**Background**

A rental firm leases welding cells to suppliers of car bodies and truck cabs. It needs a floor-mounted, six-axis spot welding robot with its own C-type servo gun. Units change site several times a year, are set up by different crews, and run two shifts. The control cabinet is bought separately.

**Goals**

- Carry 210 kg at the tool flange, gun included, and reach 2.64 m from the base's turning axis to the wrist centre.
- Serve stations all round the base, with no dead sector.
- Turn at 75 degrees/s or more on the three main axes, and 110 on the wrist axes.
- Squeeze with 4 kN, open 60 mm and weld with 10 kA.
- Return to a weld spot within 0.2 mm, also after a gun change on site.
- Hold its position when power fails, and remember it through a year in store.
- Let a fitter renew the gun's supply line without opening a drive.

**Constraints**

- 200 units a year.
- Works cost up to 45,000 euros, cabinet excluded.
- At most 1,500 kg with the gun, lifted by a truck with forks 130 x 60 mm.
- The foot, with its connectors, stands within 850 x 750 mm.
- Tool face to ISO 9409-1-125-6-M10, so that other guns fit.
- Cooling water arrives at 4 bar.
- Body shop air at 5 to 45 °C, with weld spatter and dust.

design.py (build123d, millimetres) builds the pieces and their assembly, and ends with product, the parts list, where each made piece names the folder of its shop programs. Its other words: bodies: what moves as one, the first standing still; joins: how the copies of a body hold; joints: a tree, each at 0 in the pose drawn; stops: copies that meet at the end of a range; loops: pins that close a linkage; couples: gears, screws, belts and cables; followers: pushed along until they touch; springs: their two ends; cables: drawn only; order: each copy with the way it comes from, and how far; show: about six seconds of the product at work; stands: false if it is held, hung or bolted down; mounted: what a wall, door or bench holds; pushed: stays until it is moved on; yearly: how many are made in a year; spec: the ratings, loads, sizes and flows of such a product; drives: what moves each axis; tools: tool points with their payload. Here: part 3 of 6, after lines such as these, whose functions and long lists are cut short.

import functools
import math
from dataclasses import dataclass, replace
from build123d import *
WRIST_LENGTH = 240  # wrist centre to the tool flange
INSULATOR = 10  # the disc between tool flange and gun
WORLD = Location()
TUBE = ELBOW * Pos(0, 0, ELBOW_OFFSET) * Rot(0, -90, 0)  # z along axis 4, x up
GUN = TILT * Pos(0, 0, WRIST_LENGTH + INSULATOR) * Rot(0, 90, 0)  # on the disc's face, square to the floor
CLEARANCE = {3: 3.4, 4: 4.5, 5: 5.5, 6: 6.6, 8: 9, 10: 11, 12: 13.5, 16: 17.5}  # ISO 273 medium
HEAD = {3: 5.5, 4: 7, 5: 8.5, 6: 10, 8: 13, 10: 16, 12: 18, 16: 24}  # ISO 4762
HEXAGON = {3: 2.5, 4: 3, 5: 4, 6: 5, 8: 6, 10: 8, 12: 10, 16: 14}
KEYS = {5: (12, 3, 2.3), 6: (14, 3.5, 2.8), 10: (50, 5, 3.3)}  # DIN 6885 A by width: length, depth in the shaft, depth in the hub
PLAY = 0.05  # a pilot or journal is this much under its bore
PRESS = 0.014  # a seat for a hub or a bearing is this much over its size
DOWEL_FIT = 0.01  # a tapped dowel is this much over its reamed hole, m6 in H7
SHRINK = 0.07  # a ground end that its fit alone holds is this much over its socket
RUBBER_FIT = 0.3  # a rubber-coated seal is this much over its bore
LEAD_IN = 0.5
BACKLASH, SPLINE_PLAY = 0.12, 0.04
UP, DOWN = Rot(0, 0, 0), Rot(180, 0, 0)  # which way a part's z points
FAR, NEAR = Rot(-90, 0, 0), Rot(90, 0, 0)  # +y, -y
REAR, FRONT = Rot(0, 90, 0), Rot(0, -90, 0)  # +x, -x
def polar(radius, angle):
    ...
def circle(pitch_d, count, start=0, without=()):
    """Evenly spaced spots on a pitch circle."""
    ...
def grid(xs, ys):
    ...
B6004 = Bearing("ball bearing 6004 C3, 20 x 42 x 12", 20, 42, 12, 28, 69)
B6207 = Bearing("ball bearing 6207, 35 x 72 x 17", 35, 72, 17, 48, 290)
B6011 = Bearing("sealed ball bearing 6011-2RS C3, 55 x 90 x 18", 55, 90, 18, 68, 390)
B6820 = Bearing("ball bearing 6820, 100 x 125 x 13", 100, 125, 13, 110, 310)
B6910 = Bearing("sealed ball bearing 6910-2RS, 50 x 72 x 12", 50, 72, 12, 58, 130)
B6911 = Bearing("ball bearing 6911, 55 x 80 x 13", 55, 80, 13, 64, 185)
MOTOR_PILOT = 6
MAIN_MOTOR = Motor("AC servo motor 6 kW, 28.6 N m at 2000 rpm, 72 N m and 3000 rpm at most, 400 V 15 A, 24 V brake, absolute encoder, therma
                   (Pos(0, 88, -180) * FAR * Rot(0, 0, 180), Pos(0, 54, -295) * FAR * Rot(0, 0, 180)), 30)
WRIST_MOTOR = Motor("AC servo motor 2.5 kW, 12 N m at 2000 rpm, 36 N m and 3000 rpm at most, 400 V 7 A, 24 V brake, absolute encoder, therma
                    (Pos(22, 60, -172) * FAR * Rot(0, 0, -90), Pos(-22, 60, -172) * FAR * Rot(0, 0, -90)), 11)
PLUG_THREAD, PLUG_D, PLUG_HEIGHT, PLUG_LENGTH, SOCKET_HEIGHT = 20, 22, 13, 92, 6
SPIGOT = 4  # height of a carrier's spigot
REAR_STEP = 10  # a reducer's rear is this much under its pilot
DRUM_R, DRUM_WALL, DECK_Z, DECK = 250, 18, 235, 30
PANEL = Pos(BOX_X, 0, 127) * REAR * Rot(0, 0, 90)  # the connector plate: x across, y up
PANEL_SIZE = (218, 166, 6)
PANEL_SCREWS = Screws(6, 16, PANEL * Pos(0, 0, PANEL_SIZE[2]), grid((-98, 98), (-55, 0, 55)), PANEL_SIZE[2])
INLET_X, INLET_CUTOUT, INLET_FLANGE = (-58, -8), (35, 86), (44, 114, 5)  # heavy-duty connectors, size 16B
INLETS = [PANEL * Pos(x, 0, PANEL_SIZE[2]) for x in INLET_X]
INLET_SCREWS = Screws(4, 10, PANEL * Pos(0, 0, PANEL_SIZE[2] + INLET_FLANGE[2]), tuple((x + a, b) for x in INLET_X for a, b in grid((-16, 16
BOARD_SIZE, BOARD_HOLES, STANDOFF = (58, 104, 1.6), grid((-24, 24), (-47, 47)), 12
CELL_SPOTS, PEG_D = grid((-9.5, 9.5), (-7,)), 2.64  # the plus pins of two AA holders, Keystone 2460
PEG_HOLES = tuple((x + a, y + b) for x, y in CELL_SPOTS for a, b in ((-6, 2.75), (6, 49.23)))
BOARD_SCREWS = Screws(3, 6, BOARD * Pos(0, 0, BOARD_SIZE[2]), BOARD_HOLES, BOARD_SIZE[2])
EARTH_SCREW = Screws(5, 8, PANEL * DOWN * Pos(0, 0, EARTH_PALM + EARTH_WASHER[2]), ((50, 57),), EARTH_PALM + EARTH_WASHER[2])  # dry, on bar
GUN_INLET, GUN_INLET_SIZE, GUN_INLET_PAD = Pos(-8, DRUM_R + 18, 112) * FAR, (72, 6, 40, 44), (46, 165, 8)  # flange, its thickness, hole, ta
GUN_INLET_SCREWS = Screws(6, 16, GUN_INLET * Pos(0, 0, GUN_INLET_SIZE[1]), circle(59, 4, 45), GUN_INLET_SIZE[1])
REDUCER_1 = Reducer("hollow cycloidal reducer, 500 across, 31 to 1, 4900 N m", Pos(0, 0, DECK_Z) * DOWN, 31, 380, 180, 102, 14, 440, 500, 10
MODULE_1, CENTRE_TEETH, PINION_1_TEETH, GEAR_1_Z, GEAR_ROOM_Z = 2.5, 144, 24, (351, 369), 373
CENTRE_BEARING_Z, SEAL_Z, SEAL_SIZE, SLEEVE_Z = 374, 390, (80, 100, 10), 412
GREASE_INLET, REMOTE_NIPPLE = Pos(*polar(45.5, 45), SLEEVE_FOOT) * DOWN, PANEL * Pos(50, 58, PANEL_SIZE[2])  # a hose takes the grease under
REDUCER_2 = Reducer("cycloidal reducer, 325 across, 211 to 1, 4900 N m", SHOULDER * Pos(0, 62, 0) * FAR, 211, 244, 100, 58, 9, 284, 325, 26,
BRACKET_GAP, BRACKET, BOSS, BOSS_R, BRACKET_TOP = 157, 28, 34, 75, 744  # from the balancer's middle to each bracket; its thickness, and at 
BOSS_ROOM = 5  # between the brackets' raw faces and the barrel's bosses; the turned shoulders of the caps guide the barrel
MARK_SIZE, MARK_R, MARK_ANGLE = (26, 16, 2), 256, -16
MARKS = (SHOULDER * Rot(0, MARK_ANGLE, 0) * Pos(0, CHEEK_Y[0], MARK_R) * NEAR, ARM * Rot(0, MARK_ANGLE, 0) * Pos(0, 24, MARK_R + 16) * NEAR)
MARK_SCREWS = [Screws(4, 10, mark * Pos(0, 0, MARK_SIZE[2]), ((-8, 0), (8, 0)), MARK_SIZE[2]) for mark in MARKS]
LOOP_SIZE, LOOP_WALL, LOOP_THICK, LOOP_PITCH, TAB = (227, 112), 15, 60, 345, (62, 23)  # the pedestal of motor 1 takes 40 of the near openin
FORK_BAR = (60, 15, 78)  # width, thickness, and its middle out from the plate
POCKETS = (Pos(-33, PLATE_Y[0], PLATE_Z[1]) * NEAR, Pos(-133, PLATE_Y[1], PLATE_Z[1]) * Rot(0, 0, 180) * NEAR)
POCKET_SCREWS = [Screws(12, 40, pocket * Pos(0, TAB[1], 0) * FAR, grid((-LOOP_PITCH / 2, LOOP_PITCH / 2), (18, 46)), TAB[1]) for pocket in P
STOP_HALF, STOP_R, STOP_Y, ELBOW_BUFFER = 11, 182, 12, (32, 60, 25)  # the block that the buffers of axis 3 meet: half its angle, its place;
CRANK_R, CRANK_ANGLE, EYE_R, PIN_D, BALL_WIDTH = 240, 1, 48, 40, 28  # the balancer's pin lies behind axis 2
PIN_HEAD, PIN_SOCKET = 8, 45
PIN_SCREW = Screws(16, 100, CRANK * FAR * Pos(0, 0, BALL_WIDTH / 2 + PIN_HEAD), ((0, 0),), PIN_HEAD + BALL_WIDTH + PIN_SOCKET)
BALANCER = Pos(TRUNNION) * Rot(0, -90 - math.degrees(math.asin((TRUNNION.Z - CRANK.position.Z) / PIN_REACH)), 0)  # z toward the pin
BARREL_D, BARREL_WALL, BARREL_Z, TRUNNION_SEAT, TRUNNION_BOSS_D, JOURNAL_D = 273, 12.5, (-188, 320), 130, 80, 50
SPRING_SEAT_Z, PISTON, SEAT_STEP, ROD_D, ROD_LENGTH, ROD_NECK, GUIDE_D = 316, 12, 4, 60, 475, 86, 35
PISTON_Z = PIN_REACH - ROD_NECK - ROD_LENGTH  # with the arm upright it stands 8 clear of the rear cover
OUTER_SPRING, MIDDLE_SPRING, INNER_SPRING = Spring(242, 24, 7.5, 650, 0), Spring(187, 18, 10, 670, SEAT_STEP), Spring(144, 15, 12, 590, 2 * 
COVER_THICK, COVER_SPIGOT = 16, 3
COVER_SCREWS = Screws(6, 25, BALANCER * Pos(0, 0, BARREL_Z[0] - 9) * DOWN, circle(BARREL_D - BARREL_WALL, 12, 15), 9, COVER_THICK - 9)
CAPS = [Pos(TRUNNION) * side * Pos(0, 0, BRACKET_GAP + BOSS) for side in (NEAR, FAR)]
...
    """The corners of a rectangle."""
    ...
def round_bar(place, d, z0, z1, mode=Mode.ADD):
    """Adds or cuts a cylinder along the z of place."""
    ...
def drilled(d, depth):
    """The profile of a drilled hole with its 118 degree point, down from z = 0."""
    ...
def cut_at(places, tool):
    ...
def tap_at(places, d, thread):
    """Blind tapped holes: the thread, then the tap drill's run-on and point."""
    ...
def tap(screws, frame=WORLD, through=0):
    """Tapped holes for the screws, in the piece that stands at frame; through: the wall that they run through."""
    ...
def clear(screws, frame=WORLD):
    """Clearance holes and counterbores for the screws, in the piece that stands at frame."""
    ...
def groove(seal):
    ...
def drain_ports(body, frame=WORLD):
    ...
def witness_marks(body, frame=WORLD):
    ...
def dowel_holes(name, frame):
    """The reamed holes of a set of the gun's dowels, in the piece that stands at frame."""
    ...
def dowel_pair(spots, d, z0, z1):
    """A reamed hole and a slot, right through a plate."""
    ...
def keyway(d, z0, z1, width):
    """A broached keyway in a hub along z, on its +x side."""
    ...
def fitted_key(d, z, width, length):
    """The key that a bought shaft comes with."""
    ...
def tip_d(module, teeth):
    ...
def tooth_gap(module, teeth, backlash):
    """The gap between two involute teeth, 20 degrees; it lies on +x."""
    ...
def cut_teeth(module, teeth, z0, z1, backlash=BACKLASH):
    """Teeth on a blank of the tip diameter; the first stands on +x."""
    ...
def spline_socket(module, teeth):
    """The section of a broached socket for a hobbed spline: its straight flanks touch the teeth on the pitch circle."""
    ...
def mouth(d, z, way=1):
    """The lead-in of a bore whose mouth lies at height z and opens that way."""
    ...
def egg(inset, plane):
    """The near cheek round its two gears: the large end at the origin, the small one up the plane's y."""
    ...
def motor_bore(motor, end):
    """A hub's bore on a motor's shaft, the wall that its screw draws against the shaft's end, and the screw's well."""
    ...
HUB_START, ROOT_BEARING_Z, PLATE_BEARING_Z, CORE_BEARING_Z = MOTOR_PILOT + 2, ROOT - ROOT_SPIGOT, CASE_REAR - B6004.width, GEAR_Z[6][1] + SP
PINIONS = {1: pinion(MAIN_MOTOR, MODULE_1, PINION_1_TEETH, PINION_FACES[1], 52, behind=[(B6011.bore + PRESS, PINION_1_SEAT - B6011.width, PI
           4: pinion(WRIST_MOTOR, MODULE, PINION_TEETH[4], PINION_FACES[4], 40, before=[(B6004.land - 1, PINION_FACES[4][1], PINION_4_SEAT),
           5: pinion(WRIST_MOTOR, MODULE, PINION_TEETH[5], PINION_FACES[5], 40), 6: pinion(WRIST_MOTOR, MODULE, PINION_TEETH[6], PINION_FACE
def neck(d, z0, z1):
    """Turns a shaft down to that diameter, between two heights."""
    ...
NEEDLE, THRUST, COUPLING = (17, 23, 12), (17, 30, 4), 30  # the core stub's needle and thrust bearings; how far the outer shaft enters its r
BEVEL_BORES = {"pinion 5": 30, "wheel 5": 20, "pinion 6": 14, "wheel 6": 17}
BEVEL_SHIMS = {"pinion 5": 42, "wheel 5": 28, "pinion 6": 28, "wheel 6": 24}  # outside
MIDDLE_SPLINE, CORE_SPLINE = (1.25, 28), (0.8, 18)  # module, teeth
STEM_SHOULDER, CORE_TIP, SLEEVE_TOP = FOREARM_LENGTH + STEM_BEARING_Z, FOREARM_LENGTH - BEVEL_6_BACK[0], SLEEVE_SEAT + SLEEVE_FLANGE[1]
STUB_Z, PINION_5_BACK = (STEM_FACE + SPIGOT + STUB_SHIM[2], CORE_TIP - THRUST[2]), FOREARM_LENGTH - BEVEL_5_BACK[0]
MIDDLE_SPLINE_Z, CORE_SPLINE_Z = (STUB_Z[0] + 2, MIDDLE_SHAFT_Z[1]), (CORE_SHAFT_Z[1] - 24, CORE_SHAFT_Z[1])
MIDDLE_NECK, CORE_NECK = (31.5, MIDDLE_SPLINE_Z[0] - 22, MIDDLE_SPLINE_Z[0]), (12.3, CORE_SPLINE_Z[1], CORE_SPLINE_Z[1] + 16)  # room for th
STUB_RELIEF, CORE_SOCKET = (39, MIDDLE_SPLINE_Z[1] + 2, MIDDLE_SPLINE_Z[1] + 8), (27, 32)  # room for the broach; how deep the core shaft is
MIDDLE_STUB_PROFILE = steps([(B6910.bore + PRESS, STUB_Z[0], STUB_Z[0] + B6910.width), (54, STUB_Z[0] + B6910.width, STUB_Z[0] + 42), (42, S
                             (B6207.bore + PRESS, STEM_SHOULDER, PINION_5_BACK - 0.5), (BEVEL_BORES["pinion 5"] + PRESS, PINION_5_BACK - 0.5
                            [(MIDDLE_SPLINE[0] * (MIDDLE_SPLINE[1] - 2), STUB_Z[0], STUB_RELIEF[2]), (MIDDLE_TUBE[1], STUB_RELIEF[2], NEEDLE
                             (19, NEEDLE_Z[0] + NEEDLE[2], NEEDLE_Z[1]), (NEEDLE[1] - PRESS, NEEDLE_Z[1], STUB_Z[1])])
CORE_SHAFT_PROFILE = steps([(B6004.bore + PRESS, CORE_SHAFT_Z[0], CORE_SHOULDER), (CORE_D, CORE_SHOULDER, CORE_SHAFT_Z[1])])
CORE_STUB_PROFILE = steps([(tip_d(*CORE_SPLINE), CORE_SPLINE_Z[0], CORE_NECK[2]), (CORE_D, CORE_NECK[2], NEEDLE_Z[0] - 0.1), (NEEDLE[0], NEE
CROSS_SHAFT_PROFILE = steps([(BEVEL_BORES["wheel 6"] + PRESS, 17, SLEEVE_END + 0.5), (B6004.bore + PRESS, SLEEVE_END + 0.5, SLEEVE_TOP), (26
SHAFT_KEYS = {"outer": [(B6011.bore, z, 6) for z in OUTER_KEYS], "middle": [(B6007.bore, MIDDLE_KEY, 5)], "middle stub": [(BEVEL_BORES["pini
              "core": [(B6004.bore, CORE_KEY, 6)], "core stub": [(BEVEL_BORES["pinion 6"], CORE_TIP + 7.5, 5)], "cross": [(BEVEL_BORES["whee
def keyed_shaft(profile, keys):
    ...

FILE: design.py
def make_middle_stub():
    with BuildPart() as stub:
        add(keyed_shaft(MIDDLE_STUB_PROFILE, SHAFT_KEYS["middle stub"]))
        round_bar(WORLD, *STUB_RELIEF, Mode.SUBTRACT)
        add(slab(spline_socket(*MIDDLE_SPLINE), STUB_Z[0], STUB_RELIEF[1] + 1), mode=Mode.SUBTRACT)
    return stub.part


def make_core_shaft():
    module, teeth = CORE_SPLINE
    with BuildPart() as shaft:
        add(keyed_shaft(CORE_SHAFT_PROFILE, SHAFT_KEYS["core"]))
        cut_at([Pos(0, 0, CORE_SHAFT_Z[1])], spun(drilled(module * (teeth - 2), CORE_SOCKET[1])))
        add(slab(spline_socket(module, teeth), CORE_SHAFT_Z[1] - CORE_SOCKET[0], CORE_SHAFT_Z[1]), mode=Mode.SUBTRACT)
    return shaft.part


def make_core_stub():
    with BuildPart() as stub:
        add(keyed_shaft(CORE_STUB_PROFILE, SHAFT_KEYS["core stub"]))
        neck(*CORE_NECK)
        cut_teeth(*CORE_SPLINE, *CORE_SPLINE_Z, SPLINE_PLAY)
    return stub.part


def make_cross_shaft():
    return keyed_shaft(CROSS_SHAFT_PROFILE, SHAFT_KEYS["cross"])


BEARING_SPACER_PROFILE = steps([(B6207.outer - 0.2, STUB_Z[0] + B6910.width, STEM_SHOULDER)], [(62, STUB_Z[0] + B6910.width, STEM_SHOULDER)])
SPACER_DRAIN_Z = (TUBE.inverse() * DRAINS["wrist"][0]).position.Z  # a waist and a cross hole lead the old grease to the plug
SPACER_WAIST, SPACER_HOLE_D = (67, SPACER_DRAIN_Z - 6, SPACER_DRAIN_Z + 6), 8
CROSS_BEARING_Z = (SLEEVE_END, SLEEVE_TOP - B6004.width)
CROSS_SLEEVE_PROFILE = steps([(B6911.bore + PRESS, SLEEVE_END, CROSS_SHOULDER), (SLEEVE_PILOT_D - PLAY, CROSS_SHOULDER, SLEEVE_SEAT), (SLEEVE_FLANGE[0], SLEEVE_SEAT, SLEEVE_TOP)],
                             [(B6004.outer - PRESS, SLEEVE_END, SLEEVE_END + B6004.width), (36, SLEEVE_END + B6004.width, CROSS_BEARING_Z[1]), (B6004.outer - PRESS, CROSS_BEARING_Z[1], SLEEVE_TOP)])


def make_bearing_spacer():
    with BuildPart() as spacer:
        revolve(outline(BEARING_SPACER_PROFILE))
        neck(*SPACER_WAIST)
        round_bar(Pos(0, 0, SPACER_DRAIN_Z) * REAR, SPACER_HOLE_D, -B6207.outer, B6207.outer, Mode.SUBTRACT)
    return spacer.part

def make_cross_sleeve():
    with BuildPart() as sleeve:
        revolve(outline(CROSS_SLEEVE_PROFILE))
        groove(CROSS_SLEEVE_RING)
        clear(CROSS_SCREWS[0], CROSS[0])
        for spot in SLEEVE_JACKS:
            round_bar(Pos(*spot), JACK_THREAD, SLEEVE_SEAT, SLEEVE_TOP, Mode.SUBTRACT)
    return sleeve.part


# ================================================================ plates, covers and the tool flange
PILOT_RECESS, PLATE_RELIEF = MOTOR_PILOT + 1, (34, 1.5)
PLATE_WAYS = {n: tip_d(MODULE, PINIONS[n].teeth) + 2 for n in WRIST_MOTORS}  # each pinion passes through the plate
MOTOR_PLATE_OUTLINE = [(CASE_TOP, -CASE_Y, 35), (CASE_TOP, CASE_Y, 35), (CASE_BOTTOM + 22, CASE_Y, 20), (PLATE_BOTTOM, CASE_Y - 32, 20), (PLATE_BOTTOM, 32 - CASE_Y, 20), (CASE_BOTTOM + 22, -CASE_Y, 20)]


def make_motor_plate():
    with BuildPart() as plate:
        add(slab(MOTOR_PLATE_OUTLINE, MOTOR_FACE, CASE_REAR))
        add(wall([(PLATE_BOTTOM, MOTOR_FACE), (PLATE_BOTTOM + PLATE_CHAMFER, MOTOR_FACE), (PLATE_BOTTOM, MOTOR_FACE + PLATE_CHAMFER)], -CASE_Y, CASE_Y), mode=Mode.SUBTRACT)
        for n, (x, y) in MOTOR_SPOTS.items():
            round_bar(Pos(x, y), WRIST_MOTOR.pilot_d, MOTOR_FACE, MOTOR_FACE + PILOT_RECESS, Mode.SUBTRACT)
            round_bar(Pos(x, y), PLATE_WAYS[n], MOTOR_FACE, CASE_REAR, Mode.SUBTRACT)
            cut_at([Pos(x, y)], spun(mouth(WRIST_MOTOR.pilot_d, MOTOR_FACE, -1)))
            tap(MOTOR_SCREWS[n], TUBE)
        round_bar(WORLD, B6004.outer, PLATE_BEARING_Z, CASE_REAR, Mode.SUBTRACT)
        round_bar(WORLD, PLATE_RELIEF[0], PLATE_BEARING_Z - PLATE_RELIEF[1], CASE_REAR, Mode.SUBTRACT)
        add(spun(mouth(B6004.outer, CASE_REAR)), mode=Mode.SUBTRACT)
        clear(MOTOR_PLATE_SCREWS, TUBE)
        dowel_pair(DOWELS, DOWEL_SIZE[0], MOTOR_FACE, CASE_REAR)
    return plate.part


def make_gear_cover():
    with BuildPart() as cover:
        extrude(egg(0, Plane.XY), GEAR_COVER_THICK, dir=(0, 0, 1))
        chamfer(cover.edges().group_by(Axis.Z)[-1], 1)
        clear(GEAR_COVER_SCREWS, GEAR_COVER)
        drain_ports("gear cover", GEAR_COVER)
    return cover.part


REAR_5 = REDUCER_5.length - REDUCER_5.flange[1]
REDUCER_COVER_HOLES = replace(CASE_5_SCREWS, grip=REDUCER_COVER_THICK - CASE_5_SCREWS.sunk)
REDUCER_COVER_PROFILE = broken([((REDUCER_5.body_d - REAR_STEP) / 2, 0), (REDUCER_5.flange_d / 2, 0), (REDUCER_5.flange_d / 2, REDUCER_COVER_THICK - 3),
                                (REDUCER_5.flange_d / 2 - 3, REDUCER_COVER_THICK), (0, REDUCER_COVER_THICK), (0, REAR_5 + 3), ((REDUCER_5.body_d - REAR_STEP) / 2, REAR_5 + 3)])
TOOL_FLANGE_PROFILE = steps([(FLANGE_D, 0, FLANGE_THICK)], [(REDUCER_6.spigot_d, 0, FLANGE_RECESS), (0, FLANGE_RECESS, FLANGE_THICK - TOOL_PILOT[1]), (TOOL_PILOT[0], FLANGE_THICK - TOOL_PILOT[1], FLANGE_THICK)])
GREASE_WAY = (5, (FLANGE_D - REDUCER_6.spigot_d) / 2)  # from the flange's nipple to the recess over the carrier's bore
INSULATOR_PROFILE = steps([(TOOL_PILOT[0] - PLAY, 2 - TOOL_PILOT[1], 0), (FLANGE_D, 0, INSULATOR)], [(0, 2 - TOOL_PILOT[1], INSULATOR - BRACKET_PILOT[1] - 1), (BRACKET_PILOT[0], INSULATOR - BRACKET_PILOT[1] - 1, INSULATOR)])
END_COVER_PROFILE = steps([(REDUCER_2.spigot_d - PLAY, -END_COVER_SIZE[2], 0), (END_COVER_SIZE[0], 0, END_COVER_SIZE[1])])
MOTOR_PAD_Z, MOTOR_PAD_OUTLINE = (MOTOR_FLANGE.inverse() * MOTOR_3).position.Z, box(*2 * (-MAIN_MOTOR.square / 2 - 3, MAIN_MOTOR.square / 2 + 3), 14)
MOTOR_FLANGE_ROWS = [(MOTOR_FLANGE_SIZE[0], 0, MOTOR_FLANGE_SIZE[1]), (MOTOR_FLANGE_PILOT[0] - PLAY, MOTOR_FLANGE_SIZE[1], MOTOR_FLANGE_SIZE[1] + MOTOR_FLANGE_PILOT[1])]


def make_reducer_cover():
    with BuildPart() as cover:
        revolve(outline(REDUCER_COVER_PROFILE))
        clear(REDUCER_COVER_HOLES, REDUCER_COVER)
        round_bar(WORLD, 6, 0, REDUCER_COVER_THICK, Mode.SUBTRACT)  # M6 for the grease nipple
    return cover.part


def make_tool_flange():
    with BuildPart() as flange:
        revolve(outline(TOOL_FLANGE_PROFILE))
        clear(CARRIER_6_SCREWS, REDUCER_6.place)
        tap(TOOL_SCREWS, REDUCER_6.place, through=FLANGE_THICK)
        cut_at([Pos(*TOOL_DOWEL_SPOTS[0], FLANGE_THICK)], spun(drilled(TOOL_DOWEL[0], DOWEL_DEPTH)))
        nipple = REDUCER_6.place.inverse() * NIPPLES["flange"][0]
        tap_at([nipple], 6, 7)
        cut_at([nipple], spun(drilled(*GREASE_WAY)))
        witness_marks("flange", REDUCER_6.place)
    return flange.part


def make_insulating_disc():
    """Its holes keep the screws, and each dowel, well off the metal of the other side."""
    with BuildPart() as disc:
        revolve(outline(INSULATOR_PROFILE))
        for spots, d in ((TOOL_SCREWS.spots, CLEARANCE[TOOL_SCREWS.d]), (TOOL_DOWEL_SPOTS, TOOL_DOWEL[0])):
            for spot in spots:
                round_bar(Pos(*spot), d, 0, INSULATOR, Mode.SUBTRACT)
    return disc.part


def make_end_cover():
    with BuildPart() as cover:
        revolve(outline(END_COVER_PROFILE))
        groove(END_COVER_RING)
        clear(END_COVER_SCREWS[0], END_COVERS[0])
        round_bar(WORLD, 6, -END_COVER_SIZE[2], END_COVER_SIZE[1], Mode.SUBTRACT)  # M6 for the grease nipple
    return cover.part


def make_elbow_motor_flange():
    with BuildPart() as flange:
        revolve(outline(steps(MOTOR_FLANGE_ROWS)))
        add(slab(MOTOR_PAD_OUTLINE, MOTOR_PAD_Z, 0))
        add(spun([(0, MOTOR_PAD_Z), (MAIN_MOTOR.pilot_d / 2 + 1, MOTOR_PAD_Z), (MAIN_MOTOR.pilot_d / 2, MOTOR_PAD_Z + 1), (MAIN_MOTOR.pilot_d / 2, MOTOR_FLANGE_ROWS[1][2]), (0, MOTOR_FLANGE_ROWS[1][2])]), mode=Mode.SUBTRACT)
        groove(MOTOR_FLANGE_RING)
        clear(MOTOR_FLANGE_SCREWS, MOTOR_FLANGE)
        tap(MOTOR_SCREWS[3], MOTOR_FLANGE)
        drain_ports("motor flange", MOTOR_FLANGE)
    return flange.part


def make_connector_plate():
    with BuildPart() as plate:
        with BuildSketch():
            RectangleRounded(*PANEL_SIZE[:2], 8)
            with Locations(*[(x, 0) for x in INLET_X]):
                RectangleRounded(*INLET_CUTOUT, 3, mode=Mode.SUBTRACT)
        extrude(amount=PANEL_SIZE[2])
        clear(PANEL_SCREWS, PANEL)
        tap(INLET_SCREWS, PANEL, through=PANEL_SIZE[2])
        tap(EARTH_SCREW, PANEL, through=PANEL_SIZE[2])
        round_bar(PANEL.inverse() * REMOTE_NIPPLE, DRAIN_THREAD[0], -PANEL_SIZE[2], 0, Mode.SUBTRACT)
        for place in BOARD_SCREWS.places(PANEL):
            round_bar(Pos(place.position.X, place.position.Y), BOARD_SCREWS.d, 0, PANEL_SIZE[2], Mode.SUBTRACT)
    return plate.part


def make_backup_board():
    with BuildPart() as board:
        with BuildSketch():
            Rectangle(*BOARD_SIZE[:2])
            with Locations(*BOARD_HOLES):
                Circle(3.2 / 2, mode=Mode.SUBTRACT)
            with Locations(*PEG_HOLES):
                Circle(PEG_D / 2, mode=Mode.SUBTRACT)
        extrude(amount=BOARD_SIZE[2])
    return board.part


def make_zero_mark():
    length, width, thick = MARK_SIZE
    with BuildPart() as mark:
        with BuildSketch():
            RectangleRounded(length, width, 2)
            with Locations((0, -width / 2), (0, width / 2)):  # the notches that are brought in line
                Rectangle(3, 3, rotation=45, mode=Mode.SUBTRACT)
        extrude(amount=thick)
        clear(MARK_SCREWS[0], MARKS[0])
    return mark.part


# ================================================================ fork pockets, MAG welded
LOOP_TOP, LOOP_BOTTOM = TAB[1], TAB[1] - LOOP_SIZE[1]
LOOPS = [pocket * Pos(x + LOOP_THICK / 2, 0, 0) * FRONT for pocket in POCKETS for x in (-LOOP_PITCH / 2, LOOP_PITCH / 2)]
FORK_BARS = [pocket * Pos(0, y, FORK_BAR[2]) for pocket in POCKETS for y in (LOOP_TOP - FORK_BAR[1] / 2, LOOP_BOTTOM + FORK_BAR[1] / 2)]


def make_fork_loop():
    with BuildPart() as loop:
        add(slab([(0, LOOP_BOTTOM, 3), (LOOP_SIZE[0], LOOP_BOTTOM, 3), (LOOP_SIZE[0], LOOP_TOP, 3), (-TAB[0], LOOP_TOP, 3), (-TAB[0], 0), (0, 0)], 0, LOOP_THICK))
        add(slab(box(LOOP_WALL + 4, LOOP_SIZE[0] - LOOP_WALL - 4, LOOP_BOTTOM + LOOP_WALL + 4, LOOP_TOP - LOOP_WALL - 4, 6), 0, LOOP_THICK), mode=Mode.SUBTRACT)
        round_bar(WORLD, 8, 0, LOOP_THICK, Mode.SUBTRACT)  # relief for the edge of the turret's plate
        clear(POCKET_SCREWS[0], LOOPS[0])
    return loop.part


def make_fork_bar():
    with BuildPart() as bar:
        Box(LOOP_PITCH - LOOP_THICK, FORK_BAR[1], FORK_BAR[0])
    return bar.part


# ================================================================ balancer; front cover, bosses and lug are MAG welded to the barrel
BARREL_BORE, COVER_FIT, ROD_BUSH, GUIDE_BUSH, TRUNNION_BUSH = BARREL_D - 2 * BARREL_WALL, 0.4, (ROD_D, 65, 40), (GUIDE_D, 39, 40), (JOURNAL_D, 55, 20)
PISTON_THREAD, EYE_THREAD, PISTON_HUB = (56, 2), (39, 3, 64), 40  # fine threads: size, pitch, length. The piston is drawn against the rod's shoulder, with threadlocker
EYE_SHANK = 64  # the eye's thread begins so far from its middle
EYE_NUT, ROD_FLATS, NUT_ROOM = (60, 19.5), (55, 16), 74  # the eye's lock nut and the rod's spanner flats: across, and along; the rod guide's mouth, which the nut enters
ROD_BORE, ROD_THREAD, GUIDE_BORE = EYE_THREAD[0] - EYE_THREAD[1], EYE_THREAD[2] + 10, 25
BOSS_END, GUIDE_BUSH_Z, GUIDE_END, ROD_BUSH_Z, FRONT_FACE = BRACKET_GAP - BOSS_ROOM, (0, 42), 150, 240, 332
REAR_FACE, REAR_INSIDE, REAR_RIM_R = BARREL_Z[0] - COVER_THICK, BARREL_Z[0] + COVER_SPIGOT, 14
REAR_END = REAR_FACE - REAR_BOSS[1]
ROD = BALANCER * Pos(0, 0, PISTON_Z)
SIDES = [BALANCER * side for side in (NEAR, FAR)]
LUG = BALANCER * Pos(BARREL_D / 2, LUG_THICK / 2, LUG_Z) * NEAR
BARREL_PROFILE = steps([(BARREL_D, *BARREL_Z)], [(BARREL_BORE, *BARREL_Z)])
INNER_SEAT_Z, ROD_GUIDE_SPIGOT = SPRING_SEAT_Z - INNER_SPRING.step, 90  # the rod guide is welded into the front cover, and pilots the inner spring
FRONT_SEATS = [(spring.pilot / 2, SPRING_SEAT_Z - spring.step - rise) for spring in (MIDDLE_SPRING, OUTER_SPRING) for rise in (SEAT_STEP, 0)]
FRONT_COVER_PROFILE = broken([(ROD_GUIDE_SPIGOT / 2, INNER_SEAT_Z), *FRONT_SEATS, ((BARREL_BORE - COVER_FIT) / 2, SPRING_SEAT_Z), ((BARREL_BORE - COVER_FIT) / 2, BARREL_Z[1]),
                              (BARREL_D / 2, BARREL_Z[1]), (BARREL_D / 2, BARREL_Z[1] + 3), (BARREL_D / 2 - 14, FRONT_FACE), (ROD_GUIDE_SPIGOT / 2, FRONT_FACE)])
ROD_GUIDE_PROFILE = broken([(ROD_D / 2 + 1, ROD_BUSH_Z - 4), (INNER_SPRING.pilot / 2 - 12, ROD_BUSH_Z - 4), (INNER_SPRING.pilot / 2, INNER_SEAT_Z - 20), (INNER_SPRING.pilot / 2, INNER_SEAT_Z),
                            ((ROD_GUIDE_SPIGOT - COVER_FIT) / 2, INNER_SEAT_Z), ((ROD_GUIDE_SPIGOT - COVER_FIT) / 2, FRONT_FACE), (NUT_ROOM / 2, FRONT_FACE),
                            (NUT_ROOM / 2, ROD_BUSH_Z + ROD_BUSH[2]), (ROD_BUSH[1] / 2, ROD_BUSH_Z + ROD_BUSH[2]), (ROD_BUSH[1] / 2, ROD_BUSH_Z), (ROD_D / 2 + 1, ROD_BUSH_Z)])
REAR_COVER_PROFILE = [(GUIDE_D / 2, REAR_END), (REAR_BOSS[0] / 2 - 2, REAR_END), (REAR_BOSS[0] / 2, REAR_END + 2), (REAR_BOSS[0] / 2, REAR_FACE), (BARREL_D / 2, REAR_FACE, REAR_RIM_R), (BARREL_D / 2, BARREL_Z[0]),
                      ((BARREL_BORE - COVER_FIT) / 2, BARREL_Z[0]), ((BARREL_BORE - COVER_FIT) / 2, REAR_INSIDE - LEAD_IN), ((BARREL_BORE - COVER_FIT) / 2 - LEAD_IN, REAR_INSIDE), (GUIDE_D / 2 + LEAD_IN, REAR_INSIDE), (GUIDE_D / 2, REAR_INSIDE - LEAD_IN)]
GUIDE_TUBE_PROFILE = steps([(GUIDE_D + SHRINK, REAR_END, REAR_INSIDE), (GUIDE_D - PLAY, REAR_INSIDE, GUIDE_END)], [(GUIDE_BORE, REAR_END, GUIDE_END)])
PISTON_PROFILE = steps([(BARREL_BORE - 4, 0, PISTON), *((spring.pilot, PISTON + spring.step, PISTON + spring.step + SEAT_STEP) for spring in (OUTER_SPRING, MIDDLE_SPRING)), (INNER_SPRING.pilot, PISTON + INNER_SPRING.step, PISTON_HUB)],
                       [(PISTON_THREAD[0], 0, PISTON_HUB - 4), (PISTON_THREAD[0] + 1, PISTON_HUB - 4, PISTON_HUB)])
ROD_PROFILE = steps([(PISTON_THREAD[0], 0, PISTON_HUB), (ROD_D - PLAY, PISTON_HUB, ROD_LENGTH)],
                    [(GUIDE_BUSH[1], 0, GUIDE_BUSH_Z[1] + GUIDE_BUSH[2]), (ROD_BORE, GUIDE_BUSH_Z[1] + GUIDE_BUSH[2], ROD_LENGTH)])
TRUNNION_BOSS_PROFILE = steps([(TRUNNION_BOSS_D, TRUNNION_SEAT, BOSS_END)], [(TRUNNION_BUSH[1], TRUNNION_SEAT, BOSS_END)])
JOURNAL_Z, CAP_FACE = BOSS_END + 0.2 - BRACKET_GAP - BOSS, CAP_SCREWS[0].grip + CAP_SCREWS[0].sunk
TRUNNION_CAP_PROFILE = steps([(JOURNAL_D - 2 * PLAY, JOURNAL_Z - TRUNNION_BUSH[2], JOURNAL_Z), (TRUNNION_BOSS_D - PLAY, JOURNAL_Z, 0), (132, 0, CAP_FACE), (CAP_DISC[0], CAP_FACE, CAP_FACE + CAP_DISC[1])])
PIN_Z = (1 - BALL_WIDTH / 2 - PIN_SOCKET, BALL_WIDTH / 2 + PIN_HEAD)
BALANCER_PIN_PROFILE = steps([(PIN_D - PLAY, PIN_Z[0], BALL_WIDTH / 2), (PIN_D + 8, BALL_WIDTH / 2, PIN_Z[1])], [(CLEARANCE[PIN_SCREW.d], *PIN_Z)])


def turned(profile):
    with BuildPart() as part:
        revolve(outline(profile))
    return part.part


def make_barrel():
    with BuildPart() as barrel:
        revolve(outline(BARREL_PROFILE))
        for side in (NEAR, FAR):
            round_bar(side, TRUNNION_BOSS_D + COVER_FIT, TRUNNION_SEAT, BARREL_D, Mode.SUBTRACT)
        tap(COVER_SCREWS, BALANCER)
    return barrel.part


def make_front_cover():
    return turned(FRONT_COVER_PROFILE)


def make_rod_guide():
    return turned(ROD_GUIDE_PROFILE)


def make_rear_cover():
    with BuildPart() as cover:
        revolve(outline(REAR_COVER_PROFILE))
        clear(COVER_SCREWS, BALANCER)
        tap(JACK_SCREWS, BALANCER, through=REAR_INSIDE - REAR_END)
        round_bar(Pos(*VENT[1:]), VENT[0], REAR_END, REAR_INSIDE, Mode.SUBTRACT)
    return cover.part


def make_guide_tube():
    return turned(GUIDE_TUBE_PROFILE)


def make_piston():
    return turned(PISTON_PROFILE)


def make_piston_rod():
    with BuildPart() as rod:
        revolve(outline(ROD_PROFILE))
        round_bar(WORLD, EYE_THREAD[0], ROD_LENGTH - ROD_THREAD, ROD_LENGTH, Mode.SUBTRACT)
        with PolarLocations(0, 2):
            add(slab(box(ROD_FLATS[0] / 2, ROD_D, -ROD_D, ROD_D), ROD_LENGTH - ROD_FLATS[1], ROD_LENGTH), mode=Mode.SUBTRACT)
    return rod.part


def make_trunnion_boss():
    return turned(TRUNNION_BOSS_PROFILE)


def make_trunnion_cap():
    with BuildPart() as cap:
        revolve(outline(TRUNNION_CAP_PROFILE))
        clear(CAP_SCREWS[0], CAPS[0])
        tap_at([Pos(x, y, CAP_FACE + CAP_DISC[1]) for x, y in PULLER_SPOTS], 6, 12)
    return cap.part


def make_balancer_pin():
    return turned(BALANCER_PIN_PROFILE)


def make_lifting_lug():
    with BuildPart() as lug:
        with BuildSketch():
            add(outline([(0, -48), (4, -48), (12, -24, 25), (61, 0, 19), (12, 24, 25), (4, 48), (0, 48)], Plane.XY))
            with Locations((18, 0)):
                Circle(10, mode=Mode.SUBTRACT)
        extrude(amount=LUG_THICK)
    return lug.part


def coil(spring):
    return turned(box(spring.outside / 2 - spring.wire, spring.outside / 2, 0, spring.fitted))


def make_outer_spring():
    return coil(OUTER_SPRING)


def make_middle_spring():
    return coil(MIDDLE_SPRING)


def make_inner_spring():
    return coil(INNER_SPRING)


# ================================================================ gun
SIDE_PLATE_OUTLINE = [(-238, 378, 6), (-238, 176, 20), (-283, 135, 12), (-310, 190, 16), (-353, 190, 16), (-367, 133, 20), (-423, 57, 30), (-412, -100, 60), (-378, -347, 8), (-348, -347, 8), (-335, -135, 14),
                      (-205, -135, 30), (-160, -190, 30), (-135, -260, 12), (-22, -260, 14), (-22, -127, 12), (0, -103, 8), (0, 60, 6), (-72, 60, 35), (-72, 378, 8)]
SIDE_PLATE_WINDOWS = [box(-192, -110, 257, 325, 10), box(-192, -110, 133, 210, 10), box(-186, -122, 76, 98, 10), [(-203, -85, 60), (-50, -85, 14), (-50, 45, 14), (-203, 45, 60)],
                      [(-300, 104, 12), (-226, 4, 12), (-226, 122, 12)], [(-378, 76, 14), (-378, -86, 14), (-222, -86, 14), (-340, 76, 14)]]
SIDE_PLATE_ROUNDS = ((-88, -204, 46), (-333, 162, 22))
SPARE_HOLE_D = 6  # for hose and cable clamps
SPARE_HOLES = (grid(range(-220, -80, 26), (360,)) + grid((-399,), range(-70, 50, 22)) + grid((-226,), (262, 292, 322)) + grid((-190, -174, -112), (234,)) + grid((-180, -112), (116,))
               + grid((-200, -182, -161, -140, -102), (58,)) + grid((-200, -164, -140, -116, -100), (-98,)) + ((-200, 38), (-218, -64), (-152, -142)))
C_ARM_X, C_ARM_Z, C_ARM_FOOT = (-140, -38), (-640, C_ARM_TOP), -565
C_ARM_OUTLINE = [(C_ARM_X[0], C_ARM_Z[1], 8), (C_ARM_X[0], C_ARM_FOOT, 45), (C_ARM_END, C_ARM_FOOT - 8, 4), (C_ARM_END, C_ARM_Z[0], 4), (C_ARM_X[1], C_ARM_Z[0], 55), (C_ARM_X[1], C_ARM_Z[1], 8)]
C_ARM_POCKET = [(C_ARM_X[0] + 16, -272, 12), (C_ARM_X[0] + 16, C_ARM_Z[0] + 18, 12), (C_ARM_X[1] - 16, C_ARM_Z[0] + 18, 39), (C_ARM_X[1] - 16, -272, 12)]
ARM_SPACER_OUTLINE, HOSE_SLOT = box(-47, 47, -51, 51, 8), (20, 14)
ARM_SPACER_DOWELS = [tuple((ARM_SPACERS[0].inverse() * place).position)[:2] for place in DOWEL_HEADS["C-arm"][:2]]
HOSE_WINDOW = box(HOLDER_END - 2, HOLDER_END + 62, FIXED_Z - 16, FIXED_Z + 16, 10)
SLIT_CUTTER, SLIT_END, SLIT_TOP = 100, -222, FIXED_Z - 8  # the slit runs out in its cutter's arc
HOLDER_X, HOLDER_FLAT_LENGTH = (HOLDER_TIP, HOLDER_END - ELECTRODE_X), 33
HOLDER_BAR, SOCKET_DEPTH = HOLDER_D + 2, CAP_SIZE[3] + 1
SOCKET_PROFILE = [(0, 0), (CAP_SIZE[2] / 2, 0), ((CAP_SIZE[2] - TAPER * SOCKET_DEPTH) / 2, -SOCKET_DEPTH), (0, -SOCKET_DEPTH)]
FIXED_HOLDER_PROFILE = steps([(HOLDER_BAR, HOLDER_X[0], C_ARM_END - ELECTRODE_X), (HOLDER_D - PLAY, C_ARM_END - ELECTRODE_X, HOLDER_X[1])], [(WATER_BORES[1], *HOLDER_X)])
MOVING_HOLDER_PROFILE = [(CAP_SIZE[2] / 2, -SHANK), (CAP_SIZE[0] / 2 - LEAD_IN, -SHANK), (CAP_SIZE[0] / 2, LEAD_IN - SHANK), (CAP_SIZE[0] / 2, HOLDER_NECK[1] - 6), (HOLDER_NECK[0] / 2, HOLDER_NECK[1]), (HOLDER_NECK[0] / 2, -4),
                         ((HOLDER_TAPER[0] + 3 * TAPER) / 2, -3), ((HOLDER_TAPER[0] - TAPER * HOLDER_TAPER[1]) / 2, HOLDER_TAPER[1]), (WATER_BORES[0] / 2, HOLDER_TAPER[1]),
                         (WATER_BORES[0] / 2, SOCKET_DEPTH - SHANK), (SOCKET_PROFILE[2][0], SOCKET_DEPTH - SHANK)]


def make_side_plate():
    with BuildPart() as plate:
        with BuildSketch():
            add(outline(SIDE_PLATE_OUTLINE, Plane.XY))
            for window in SIDE_PLATE_WINDOWS:
                add(outline(window, Plane.XY), mode=Mode.SUBTRACT)
            for x, z, d in SIDE_PLATE_ROUNDS:
                with Locations((x, z)):
                    Circle(d / 2, mode=Mode.SUBTRACT)
            with Locations(*SPARE_HOLES):
                Circle(SPARE_HOLE_D / 2, mode=Mode.SUBTRACT)
        extrude(amount=GUN_PLATE, dir=(0, 0, 1))
        for screws in (BRACKET_SCREWS, TRANSFORMER_SCREWS, CYLINDER_SCREWS, C_ARM_SCREWS):
            clear(screws[0], SIDE_PLATES[0])
        for (d, _), spots in GUN_DOWELS.values():
            dowel_pair(spots, d, 0, GUN_PLATE)
    return plate.part


def make_gun_bracket():
    thick, height = GUN_BRACKET
    with BuildPart() as bracket:
        add(slab(box(-height / 2, height / 2, -BRACKET_HALF, BRACKET_HALF, 5), 0, thick))
        chamfer(bracket.edges().group_by(Axis.Z)[-1], BRACKET_LEAD)
        round_bar(WORLD, BRACKET_PILOT[0] - PLAY, -BRACKET_PILOT[1], 0)
        chamfer(bracket.edges().group_by(Axis.Z)[0], LEAD_IN)
        for spot in TOOL_SCREWS.spots:
            round_bar(Pos(*spot), TOOL_BUSH[0], 0, thick, Mode.SUBTRACT)
            round_bar(Pos(*spot), *TOOL_SEAT, thick, Mode.SUBTRACT)
        cut_at([Pos(*TOOL_DOWEL_SPOTS[1]) * DOWN], spun(drilled(TOOL_DOWEL[0], DOWEL_DEPTH)))
        dowel_holes("bracket", BRACKET_FACE)
        for screws in BRACKET_SCREWS:
            tap(screws, BRACKET_FACE)
    return bracket.part

def make_c_arm():
    half = C_ARM_THICK / 2
    with BuildPart() as arm:
        add(slab(C_ARM_OUTLINE, -half, half))
        chamfer(arm.edges().group_by(Axis.Z)[0] + arm.edges().group_by(Axis.Z)[-1], C_ARM_EDGE)
        for way in (1, -1):
            add(slab(C_ARM_POCKET, way * (half - POCKET_DEPTH), way * half), mode=Mode.SUBTRACT)
        tap(C_ARM_SCREWS[0], C_ARM, through=C_ARM_THICK)
        for spot in GUN_DOWELS["C-arm"][1]:
            round_bar(Pos(*spot), GUN_DOWELS["C-arm"][0][0], -half, half, Mode.SUBTRACT)
        add(slab(HOSE_WINDOW, -half, half), mode=Mode.SUBTRACT)
        round_bar(Pos(0, FIXED_Z) * REAR, HOLDER_D, C_ARM_END, HOLDER_END + 10, Mode.SUBTRACT)
        with BuildSketch():
            with Locations((SLIT_END - SLIT_CUTTER / 2, SLIT_TOP - SLIT_CUTTER / 2)):
                SlotCenterToCenter(SLIT_CUTTER, SLIT_CUTTER)
        extrude(amount=SLIT / 2, both=True, mode=Mode.SUBTRACT)
        clear(HOLDER_SCREWS, C_ARM)
        cut_at(HOLDER_THREADS, spun(box(0, HOLDER_SCREWS.d / 2, -half, 1)))
        tap(STRAP_SCREW, C_ARM)
    return arm.part


def make_arm_spacer():
    with BuildPart() as spacer:
        add(slab(ARM_SPACER_OUTLINE, 0, GUN_HALF - C_ARM_THICK / 2))
        add(slab(box(-HOSE_SLOT[0] / 2, HOSE_SLOT[0] / 2, -60, 60), 0, HOSE_SLOT[1]), mode=Mode.SUBTRACT)
        clear(C_ARM_SCREWS[0], ARM_SPACERS[0])
        dowel_pair(ARM_SPACER_DOWELS, GUN_DOWELS["C-arm"][0][0], 0, GUN_HALF - C_ARM_THICK / 2)
    return spacer.part


def make_bus_bar():
    with BuildPart() as bar:
        add(slab(box(*BUS_BAR_X, -SHUNT_WIDTH / 2, SHUNT_WIDTH / 2), *BUS_BAR_Z))
        clear(BUS_BAR_SCREWS, GUN)
        tap(FOOT_SCREWS, GUN, through=BUS_BAR_SCREWS.grip)
    return bar.part


def make_moving_holder():
    with BuildPart() as holder:
        revolve(outline(MOVING_HOLDER_PROFILE))
        across, z0, z1 = HOLDER_FLATS
        with PolarLocations(0, 2):
            add(slab(box(-across, across, across / 2, across), z0, z1), mode=Mode.SUBTRACT)
    return holder.part


def make_fixed_holder():
    with BuildPart() as holder:
        with Locations(REAR):
            add(turned(FIXED_HOLDER_PROFILE))
        add(slab(box(HOLDER_X[0], HOLDER_X[0] + HOLDER_FLAT_LENGTH, -HOLDER_D, HOLDER_D), HOLDER_FLAT, HOLDER_D), mode=Mode.SUBTRACT)
        cut_at([Pos(0, 0, HOLDER_FLAT)], spun(SOCKET_PROFILE))
        for end in (WATER_PLUG, WATER_ADAPTOR):
            round_bar(FIXED_HOLDER.inverse() * end, WATER_THREAD[0], -WATER_THREAD[2], 0, Mode.SUBTRACT)
    return holder.part


# ================================================================ bought parts
def ring(inside, outside, z0, z1):
    return turned(box(inside / 2, outside / 2, z0, z1))


@functools.cache
def cap_screw(d, length):
    with BuildPart() as screw:
        revolve(outline([(0, -length), (d / 2 - 0.6, -length), (d / 2, 0.6 - length), (d / 2, 0), (HEAD[d] / 2, 0), (HEAD[d] / 2, d), (0, d)]))
        with BuildSketch(Plane.XY.offset(d)):
            RegularPolygon(HEXAGON[d] / 2, 6, major_radius=False)
        extrude(amount=-0.55 * d, mode=Mode.SUBTRACT)
    return screw.part


def screwed(name):
    return [(place, cap_screw(screws.d, screws.length)) for screws in SCREWS[name][1:] for place in screws.places()]


def ball_track(bearing, radius, play):
    return [(radius - deep, bearing.width * share + way * play) for deep, share, way in ((0, 0.3, -1), (1.5, 0.3, -1), (1.5, 0.7, 1), (0, 0.7, 1))]


def inner_ring(bearing):
    return turned([(bearing.bore / 2, 0), (bearing.land / 2, 0), *ball_track(bearing, bearing.land / 2, 0.1), (bearing.land / 2, bearing.width), (bearing.bore / 2, bearing.width)])


def outer_ring(bearing):
    inside = bearing.land / 2 + 0.3
    return turned([(inside, 0), (bearing.outer / 2, 0), (bearing.outer / 2, bearing.width), (inside, bearing.width), *ball_track(bearing, inside, 0)[::-1]])


def bush(size):
    return ring(size[0], size[1], 0, size[2])


def o_ring(seal):
    with BuildPart() as cord:
        Torus((seal.bore + seal.cord) / 2, seal.cord / 2)
    return cord.part


def lip_seal(size):
    """Its lip and its rubber coat are drawn as moulded, before they are pressed; the lip looks toward -z, to the grease."""
    shaft, seat, width = size[0] / 2, size[1] / 2 + RUBBER_FIT / 2, size[2]
    return turned([(seat, 0), (seat, width), (shaft + 2, width), (shaft - 0.6, 3), (shaft + 2, 0.5), (shaft + 3.5, 2.5), (shaft + 3.5, width - 3), (seat - 3, width - 3), (seat - 3, 0)])


def taper_plug(d, length=8):
    with BuildPart() as plug:
        revolve(outline(steps([(d, -length, 0)])))
        with BuildSketch():
            RegularPolygon(d / 4, 6, major_radius=False)
        extrude(amount=-4, mode=Mode.SUBTRACT)
    return plug.part


def dowel(size):
    return turned(steps([(size[0], 0, size[1])]))


def parallel_key(width):
    with BuildPart() as key:
        with BuildSketch():
            SlotOverall(KEYS[width][0], width)
        extrude(amount=width)
    return key.part


def key_place(frame, d, z, width):
    return frame * Pos(d / 2 - KEYS[width][1], 0, z) * REAR


def motor_room(motor):
    """Radius of the stator, the z of its two ends, and the bearings' outside and width."""
    return motor.sockets[0].position.Y * 0.88, -0.68 * motor.body, -motor.flange - 8, 2 * motor.shaft_d + 2, motor.flange - 2


def motor_case(motor):
    half, notch, rear = motor.sockets[0].position.Y, motor.notch, -motor.body
    radius, _, _, bearing, width = motor_room(motor)
    cross = [(x * a - y * b, x * b + y * a) for a, b in ((1, 0), (0, 1), (-1, 0), (0, -1)) for x, y in ((half, -notch), (half, notch), (notch, notch))]
    with BuildPart() as case:
        add(slab(box(-motor.square / 2, motor.square / 2, -motor.square / 2, motor.square / 2, 10), -motor.flange, 0))
        add(turned(steps([(motor.pilot_d - PLAY, -2, MOTOR_PILOT)])))
        add(slab([(x, y, 4) for x, y in cross], rear, -motor.flange))
        add(slab([(*polar(motor.cap_d / 2 / math.cos(math.pi / 8), 22.5 + 45 * k), 16) for k in range(8)], rear - motor.cap, rear))  # the encoder's cap, and its screws
        fillet(case.edges().group_by(Axis.Z)[0], 4)
        for spot in circle(motor.cap_d + 12, 4, 45):
            round_bar(Pos(*spot), 7, rear - 4, rear)
        for z in (0.8 * rear, -motor.flange - 6):  # the seams of the brake's housing and of the front shield
            add(slab(box(-half - 1, half + 1, -half - 1, half + 1), z - 0.5, z + 0.5).cut(slab([(0.99 * x, 0.99 * y, 4) for x, y in cross], z - 1, z + 1)), mode=Mode.SUBTRACT)
        with PolarLocations(0, 4):  # cooling ribs
            for y in range(14 - notch, notch - 13, (2 * notch - 28) // 8):
                add(slab(box(half - 2.5, half + 1, y - 2.5, y + 2.5), 0.58 * rear, -motor.flange - 12), mode=Mode.SUBTRACT)
        for socket in motor.sockets:
            round_bar(socket, PLUG_D + 4, -3, SOCKET_HEIGHT)
            round_bar(socket, PLUG_THREAD, 0, SOCKET_HEIGHT, Mode.SUBTRACT)
        clear(motor.screws(WORLD, 0))
        groove(motor.pilot_ring)
        add(spun([(0, rear - motor.cap + 4), (motor.cap_d / 2 - 6, rear - motor.cap + 4), (motor.cap_d / 2 - 6, rear - 2), (motor.shaft_d / 2 + 1, rear - 2), (motor.shaft_d / 2 + 1, rear),
                  (bearing / 2, rear), (bearing / 2, rear + width), (radius, rear + width), (radius, -motor.flange), (bearing / 2, -motor.flange), (bearing / 2, -2),
                  (motor.shaft_d / 2 + 1, -2), (motor.shaft_d / 2 + 1, MOTOR_PILOT), (0, MOTOR_PILOT)]), mode=Mode.SUBTRACT)
    return case.part


def motor_stator(motor):
    radius, z0, z1, _, _ = motor_room(motor)
    return ring(1.2 * radius + 2, 2 * radius, z0, z1)


def motor_rotor(motor):
    radius, z0, z1, _, width = motor_room(motor)
    d, rear, front = motor.shaft_d - PLAY, width - motor.body + PLAY, -motor.flange - PLAY
    with BuildPart() as rotor:
        revolve(outline(steps([(d, -motor.body - 16, rear), (d + 8, rear, z0), (1.2 * radius, z0, z1), (d + 8, z1, front), (d, front, motor.shaft)])))
        fitted_key(motor.shaft_d, 0.6 * motor.shaft, motor.key, 0.6 * motor.shaft)
        tap_at([Pos(0, 0, motor.shaft)], motor.end_screw, 20)
    return rotor.part


def motor_bearing(motor):
    return ring(motor.shaft_d, motor_room(motor)[3], 0, motor_room(motor)[4])


def motor_brake(motor):
    radius, z0, _, _, width = motor_room(motor)
    return ring(motor.shaft_d + 9, 2 * radius, width - motor.body, z0 - 12)


def motor_encoder(motor):
    return ring(motor.shaft_d + 1, motor.cap_d - 24, 10 - motor.body - motor.cap, -motor.body - 2)


def motor_plug():
    axis = SOCKET_HEIGHT + PLUG_HEIGHT
    with BuildPart() as plug:
        revolve(outline([(0, 0.5), (PLUG_THREAD / 2, 0.5), (PLUG_THREAD / 2, SOCKET_HEIGHT), (PLUG_D / 2 + 1, SOCKET_HEIGHT), (PLUG_D / 2 + 1, axis + PLUG_D / 2 + 1, 5), (0, axis + PLUG_D / 2 + 1)]))
        with Locations(Pos(0, 0, axis) * REAR):
            add(turned(steps([(PLUG_D - 2, 0, 22), (PLUG_D + 2, 22, 44), (PLUG_D - 1, 44, 68), (PLUG_D + 1, 68, 82), (PLUG_D - 6, 82, PLUG_LENGTH)])))
    return plug.part


def main_bearings(reducer):
    """Where the two main bearings begin; each is two sections wide."""
    return 5 - reducer.length, -reducer.nose - 7 - 2 * reducer.race


def reducer_case(reducer, screws):
    r, (rear, front) = reducer, main_bearings(reducer)
    pilot = -r.flange[1] - (r.pilot[1] if r.pilot[0] == r.body_d else 0)
    outside = [(r.body_d - REAR_STEP - PLAY, -r.length, pilot), (r.body_d - PLAY, pilot, -r.flange[1]), (r.flange_d, -r.flange[1], -r.flange[0]), (r.body_d - PLAY, -r.flange[0], -r.nose)]
    seat = r.carrier_d + 2 * r.race
    with BuildPart() as case:
        revolve(outline(steps([row for row in outside if row[1] < row[2]], [(seat, -r.length, rear + 2 * r.race), (r.carrier_d + 2, rear + 2 * r.race, front), (seat, front, -r.nose)])))
        clear(screws, r.place)
        groove(r.pilot_ring)
    return case.part


def reducer_carrier(reducer, seal, tapped=(), through=None):
    r, (rear, front) = reducer, main_bearings(reducer)
    front += 2 * r.race + PLAY
    with BuildPart() as carrier:
        revolve(outline(steps([(r.carrier_d, -r.length, rear - PLAY), (r.carrier_d - r.race, rear - PLAY, front), (r.carrier_d, front, 0), (r.spigot_d - PLAY, 0, SPIGOT)],
                              [(r.bore, -r.length, 12 - r.length), (r.bore + 7, 12 - r.length, 18 - r.length), (r.bore, 18 - r.length, SPIGOT)])))
        groove(seal)
        for screws in tapped:
            tap(screws, r.place)
        if through:
            clear(through, through.seat * DOWN * Pos(0, 0, through.grip))
    return carrier.part


def reducer_bearing(reducer):
    return ring(reducer.carrier_d - reducer.race + 2 * PLAY, reducer.carrier_d + 2 * reducer.race, 0, 2 * reducer.race)


def bearing_seats(reducer):
    return [reducer.place * Pos(0, 0, z) for z in main_bearings(reducer)]


def reducer_seal(reducer):
    """Its lip is drawn as moulded, smaller than the carrier that it presses on."""
    shaft, seat, face = reducer.carrier_d / 2, reducer.carrier_d / 2 + reducer.race, -reducer.nose
    return turned([(shaft - 0.9, face - 6), (seat, face - 6), (seat, face), (shaft - 0.9, face)])


def journal(reducer, z0, z1):
    """The rows of an input shaft that runs in the carrier, with its collar."""
    d, collar = reducer.bore - 2 * PLAY, (12 - reducer.length + PLAY, 18 - reducer.length - PLAY)
    return [(d, z0, collar[0]), (d + 6, *collar), (d, collar[1], z1)]


def centre_gear():
    face, bearing = (DECK_Z - GEAR_1_Z[1], DECK_Z - GEAR_1_Z[0]), DECK_Z - CENTRE_BEARING_Z
    with BuildPart() as gear:
        revolve(outline(steps([(B6820.bore + PRESS, bearing - B6820.width, bearing), (B6820.land - 2, bearing, face[0]), (tip_d(MODULE_1, CENTRE_TEETH), *face), *journal(REDUCER_1, face[1], -30)],
                              [(SEAL_SIZE[0] + 4, bearing - B6820.width, -30)])))
        cut_teeth(MODULE_1, CENTRE_TEETH, *face)
    return gear.part


def input_gear(reducer, motor):
    """The sun gear that comes with a reducer, bored for the motor's shaft."""
    end = (motor.inverse() * reducer.place).position.Z - 30
    with BuildPart() as gear:
        revolve(outline(steps([(reducer.bore - 2, HUB_START, round(end))], motor_bore(MAIN_MOTOR, round(end)))))
        keyway(*PINIONS[1].keyway)
    return gear.part


def hollow_input():
    end, rear = OUTER_SHAFT_Z[1] - STEM_FACE, -REDUCER_4.length - 1
    with BuildPart() as hub:
        revolve(outline(steps([(70, end - COUPLING, rear), *journal(REDUCER_4, rear, -10)], [(B6011.bore, end - COUPLING, end + 1), (OUTER_TUBE[1], end + 1, -10)])))
        keyway(B6011.bore, end - COUPLING, end, 6)
    return hub.part


INPUT_SHOULDERS = {5: STEM_Y[1] - BEVEL_5_BACK[1], 6: CROSS_PITCH + BEVEL_6_BACK[0] - WRIST_LENGTH + FLANGE_THICK}
INPUT_KEYS = {5: (BEVEL_BORES["wheel 5"], INPUT_SHOULDERS[5] + 9, 6), 6: (BEVEL_BORES["pinion 6"], INPUT_SHOULDERS[6] - 7.5, 5)}


def input_shaft_5():
    shoulder = INPUT_SHOULDERS[5]
    return keyed_shaft(steps([*journal(REDUCER_5, 4 - REDUCER_5.length, shoulder), (BEVEL_BORES["wheel 5"] + PRESS, shoulder, shoulder + 18)]), [INPUT_KEYS[5]])


def input_shaft_6():
    shoulder = INPUT_SHOULDERS[6]
    return keyed_shaft(steps([(BEVEL_BORES["pinion 6"] + PRESS, shoulder - 15, shoulder), *journal(REDUCER_6, shoulder, -10)]), [INPUT_KEYS[6]])


def bevel_gear(module, teeth, mate, back, hub_d, bore, key, most=None):
    """One gear of a lapped pair, with its cone's apex at the origin and its first tooth on +x; back is the shoulder behind its shim, most is the diameter that its tips are turned down to."""
    back -= SHIM
    heel = Rot(0, math.degrees(math.atan2(teeth, mate)), 0) * Pos(0, 0, module * math.hypot(teeth, mate) / 2)
    spur = teeth * math.hypot(teeth, mate) / mate  # the teeth of the spur gear that has the same flanks
    toe_root, toe_tip, tip, root = (((heel * Pos(height * module)).position * share) for height, share in ((-2, BEVEL_TOE), (1, BEVEL_TOE), (1, 1), (-2, 1)))
    gap = (heel * Pos(-module * spur / 2) * tooth_gap(module, spur, BACKLASH)).face()
    with BuildPart() as cutter:
        loft([gap.scale(share, about=(0, 0, 0)) for share in (BEVEL_TOE - 0.05, 1.05)], ruled=True)
    with BuildPart() as gear:
        revolve(outline([(bore / 2, toe_root.Z), *((p.X, p.Z) for p in (toe_root, toe_tip, tip, root)), (hub_d / 2, root.Z), (hub_d / 2, back - 1), (hub_d / 2 - 1, back), (bore / 2, back)]))
        if most:
            neck(most, 0, back)
        keyway(bore, back - 18, back, key)
        with PolarLocations(0, teeth, 180 / teeth):
            add(cutter.part, mode=Mode.SUBTRACT)
    return gear.part


def bevel_shim(gear):
    return ring(BEVEL_BORES[gear] + 0.1, BEVEL_SHIMS[gear], -SHIM, 0)


def buffer(size):
    d, height, stud, length = size
    return spun([(0, -length), (stud / 2, -length), (stud / 2, 0), (d / 2, 0), (d / 2, height, d / 10), (0, height)])


def buffer_pad():
    width, length, height = ELBOW_BUFFER
    with BuildPart() as pad:
        add(slab(box(-width / 2, width / 2, -length / 2, length / 2, 4), 0, height))
        fillet(pad.edges().group_by(Axis.Z)[-1], 3)
        clear(BUFFER_SCREWS[0], ELBOW_BUFFERS[0])
    return pad.part


def tapped_dowel(size, puller):
    """ISO 8735; the thread that draws it lies at z = 0."""
    with BuildPart() as pin:
        add(dowel((size[0] + DOWEL_FIT, size[1])))
        tap_at([DOWN], *puller)
    return pin.part


def vent_plug():
    return turned(steps([(DRAIN_THREAD[0], -8, 0), (16, 0, 6)]))


def hose_fitting():
    with BuildPart() as fitting:
        revolve(outline([(1.5, -6), (3, -6), (3, 0), (4, 0), (4, 16), (1.5, 16)]))
        with BuildSketch():
            RegularPolygon(4.5, 6, major_radius=False)
            Circle(1.5, mode=Mode.SUBTRACT)
        extrude(amount=5)
    return fitting.part


def remote_nipple():
    """A nipple that screws into a wall, with a tail for a hose behind it."""
    with BuildPart() as nipple:
        revolve(outline([(0, -16), (3, -16), (3, -6), (DRAIN_THREAD[0] / 2, -6), (DRAIN_THREAD[0] / 2, 4), (2.2, 6), (2.2, 7), (3.25, 8.5), (2, 11.5), (0, 11.5)]))
        with BuildSketch():
            RegularPolygon(5.5, 6, major_radius=False)
        extrude(amount=4)
    return nipple.part


def grease_nipple():
    with BuildPart() as nipple:
        revolve(outline([(0, -5.5), (3, -5.5), (3, 3), (2.2, 5), (2.2, 6), (3.25, 7.5), (2, 10.5), (0, 10.5)]))
        with BuildSketch():
            RegularPolygon(3.5, 6, major_radius=False)
        extrude(amount=3)
    return nipple.part


def long_nipple():
    with BuildPart() as nipple:
        with Locations((0, 0, 14)):
            add(grease_nipple())
        round_bar(WORLD, 6, -5.5, 0)
        with BuildSketch():
            RegularPolygon(7, 6, major_radius=False)
        extrude(amount=14)
    return nipple.part


def water_fitting():
    with BuildPart() as fitting:
        revolve(outline(steps([(WATER_THREAD[0], -8, 0), (14, 0, FITTING_LENGTH)], [(6, -8, 8), (8, 8, FITTING_LENGTH)])))
        with BuildSketch():
            RegularPolygon(7.5, 6, major_radius=False)
            Circle(5, mode=Mode.SUBTRACT)
        extrude(amount=7)
    return fitting.part


def conduit_clip(d):
    with BuildPart() as clip:
        with Locations(Pos(0, 0, d / 2 + 2) * NEAR):
            add(ring(d, d + 4, -8, 8))
        add(slab(box(0, CLIP_SCREW_X[d] + 8, -8, 8), 0, 2))
        round_bar(Pos(CLIP_SCREW_X[d]), CLEARANCE[6], 0, 2, Mode.SUBTRACT)
    return clip.part


def inlet():
    with BuildPart() as housing:
        add(slab(box(-INLET_FLANGE[0] / 2, INLET_FLANGE[0] / 2, -INLET_FLANGE[1] / 2, INLET_FLANGE[1] / 2, 4), 0, INLET_FLANGE[2]))
        add(slab(box(-21, 21, -45, 45, 5), 0, 29))
        add(slab(box(-17, 17, -41, 41, 3), 14, 29), mode=Mode.SUBTRACT)
        add(slab(box(-17, 17, -39, 39, 3), -20, 0))
        clear(INLET_SCREWS, INLETS[0])
    return housing.part


def gun_inlet():
    """The cell's line plugs in outside; its tail holds the conduit's end."""
    flange, thick, hole, tail = GUN_INLET_SIZE
    with BuildPart() as inlet:
        revolve(outline(steps([(hole - 0.5, -tail, 0), (flange, 0, thick), (46, thick, 40)], [(GUN_CONDUIT_D, -tail, 20 - tail), (0, 20 - tail, 18), (38, 18, 40)])))
        clear(GUN_INLET_SCREWS, GUN_INLET)
    return inlet.part
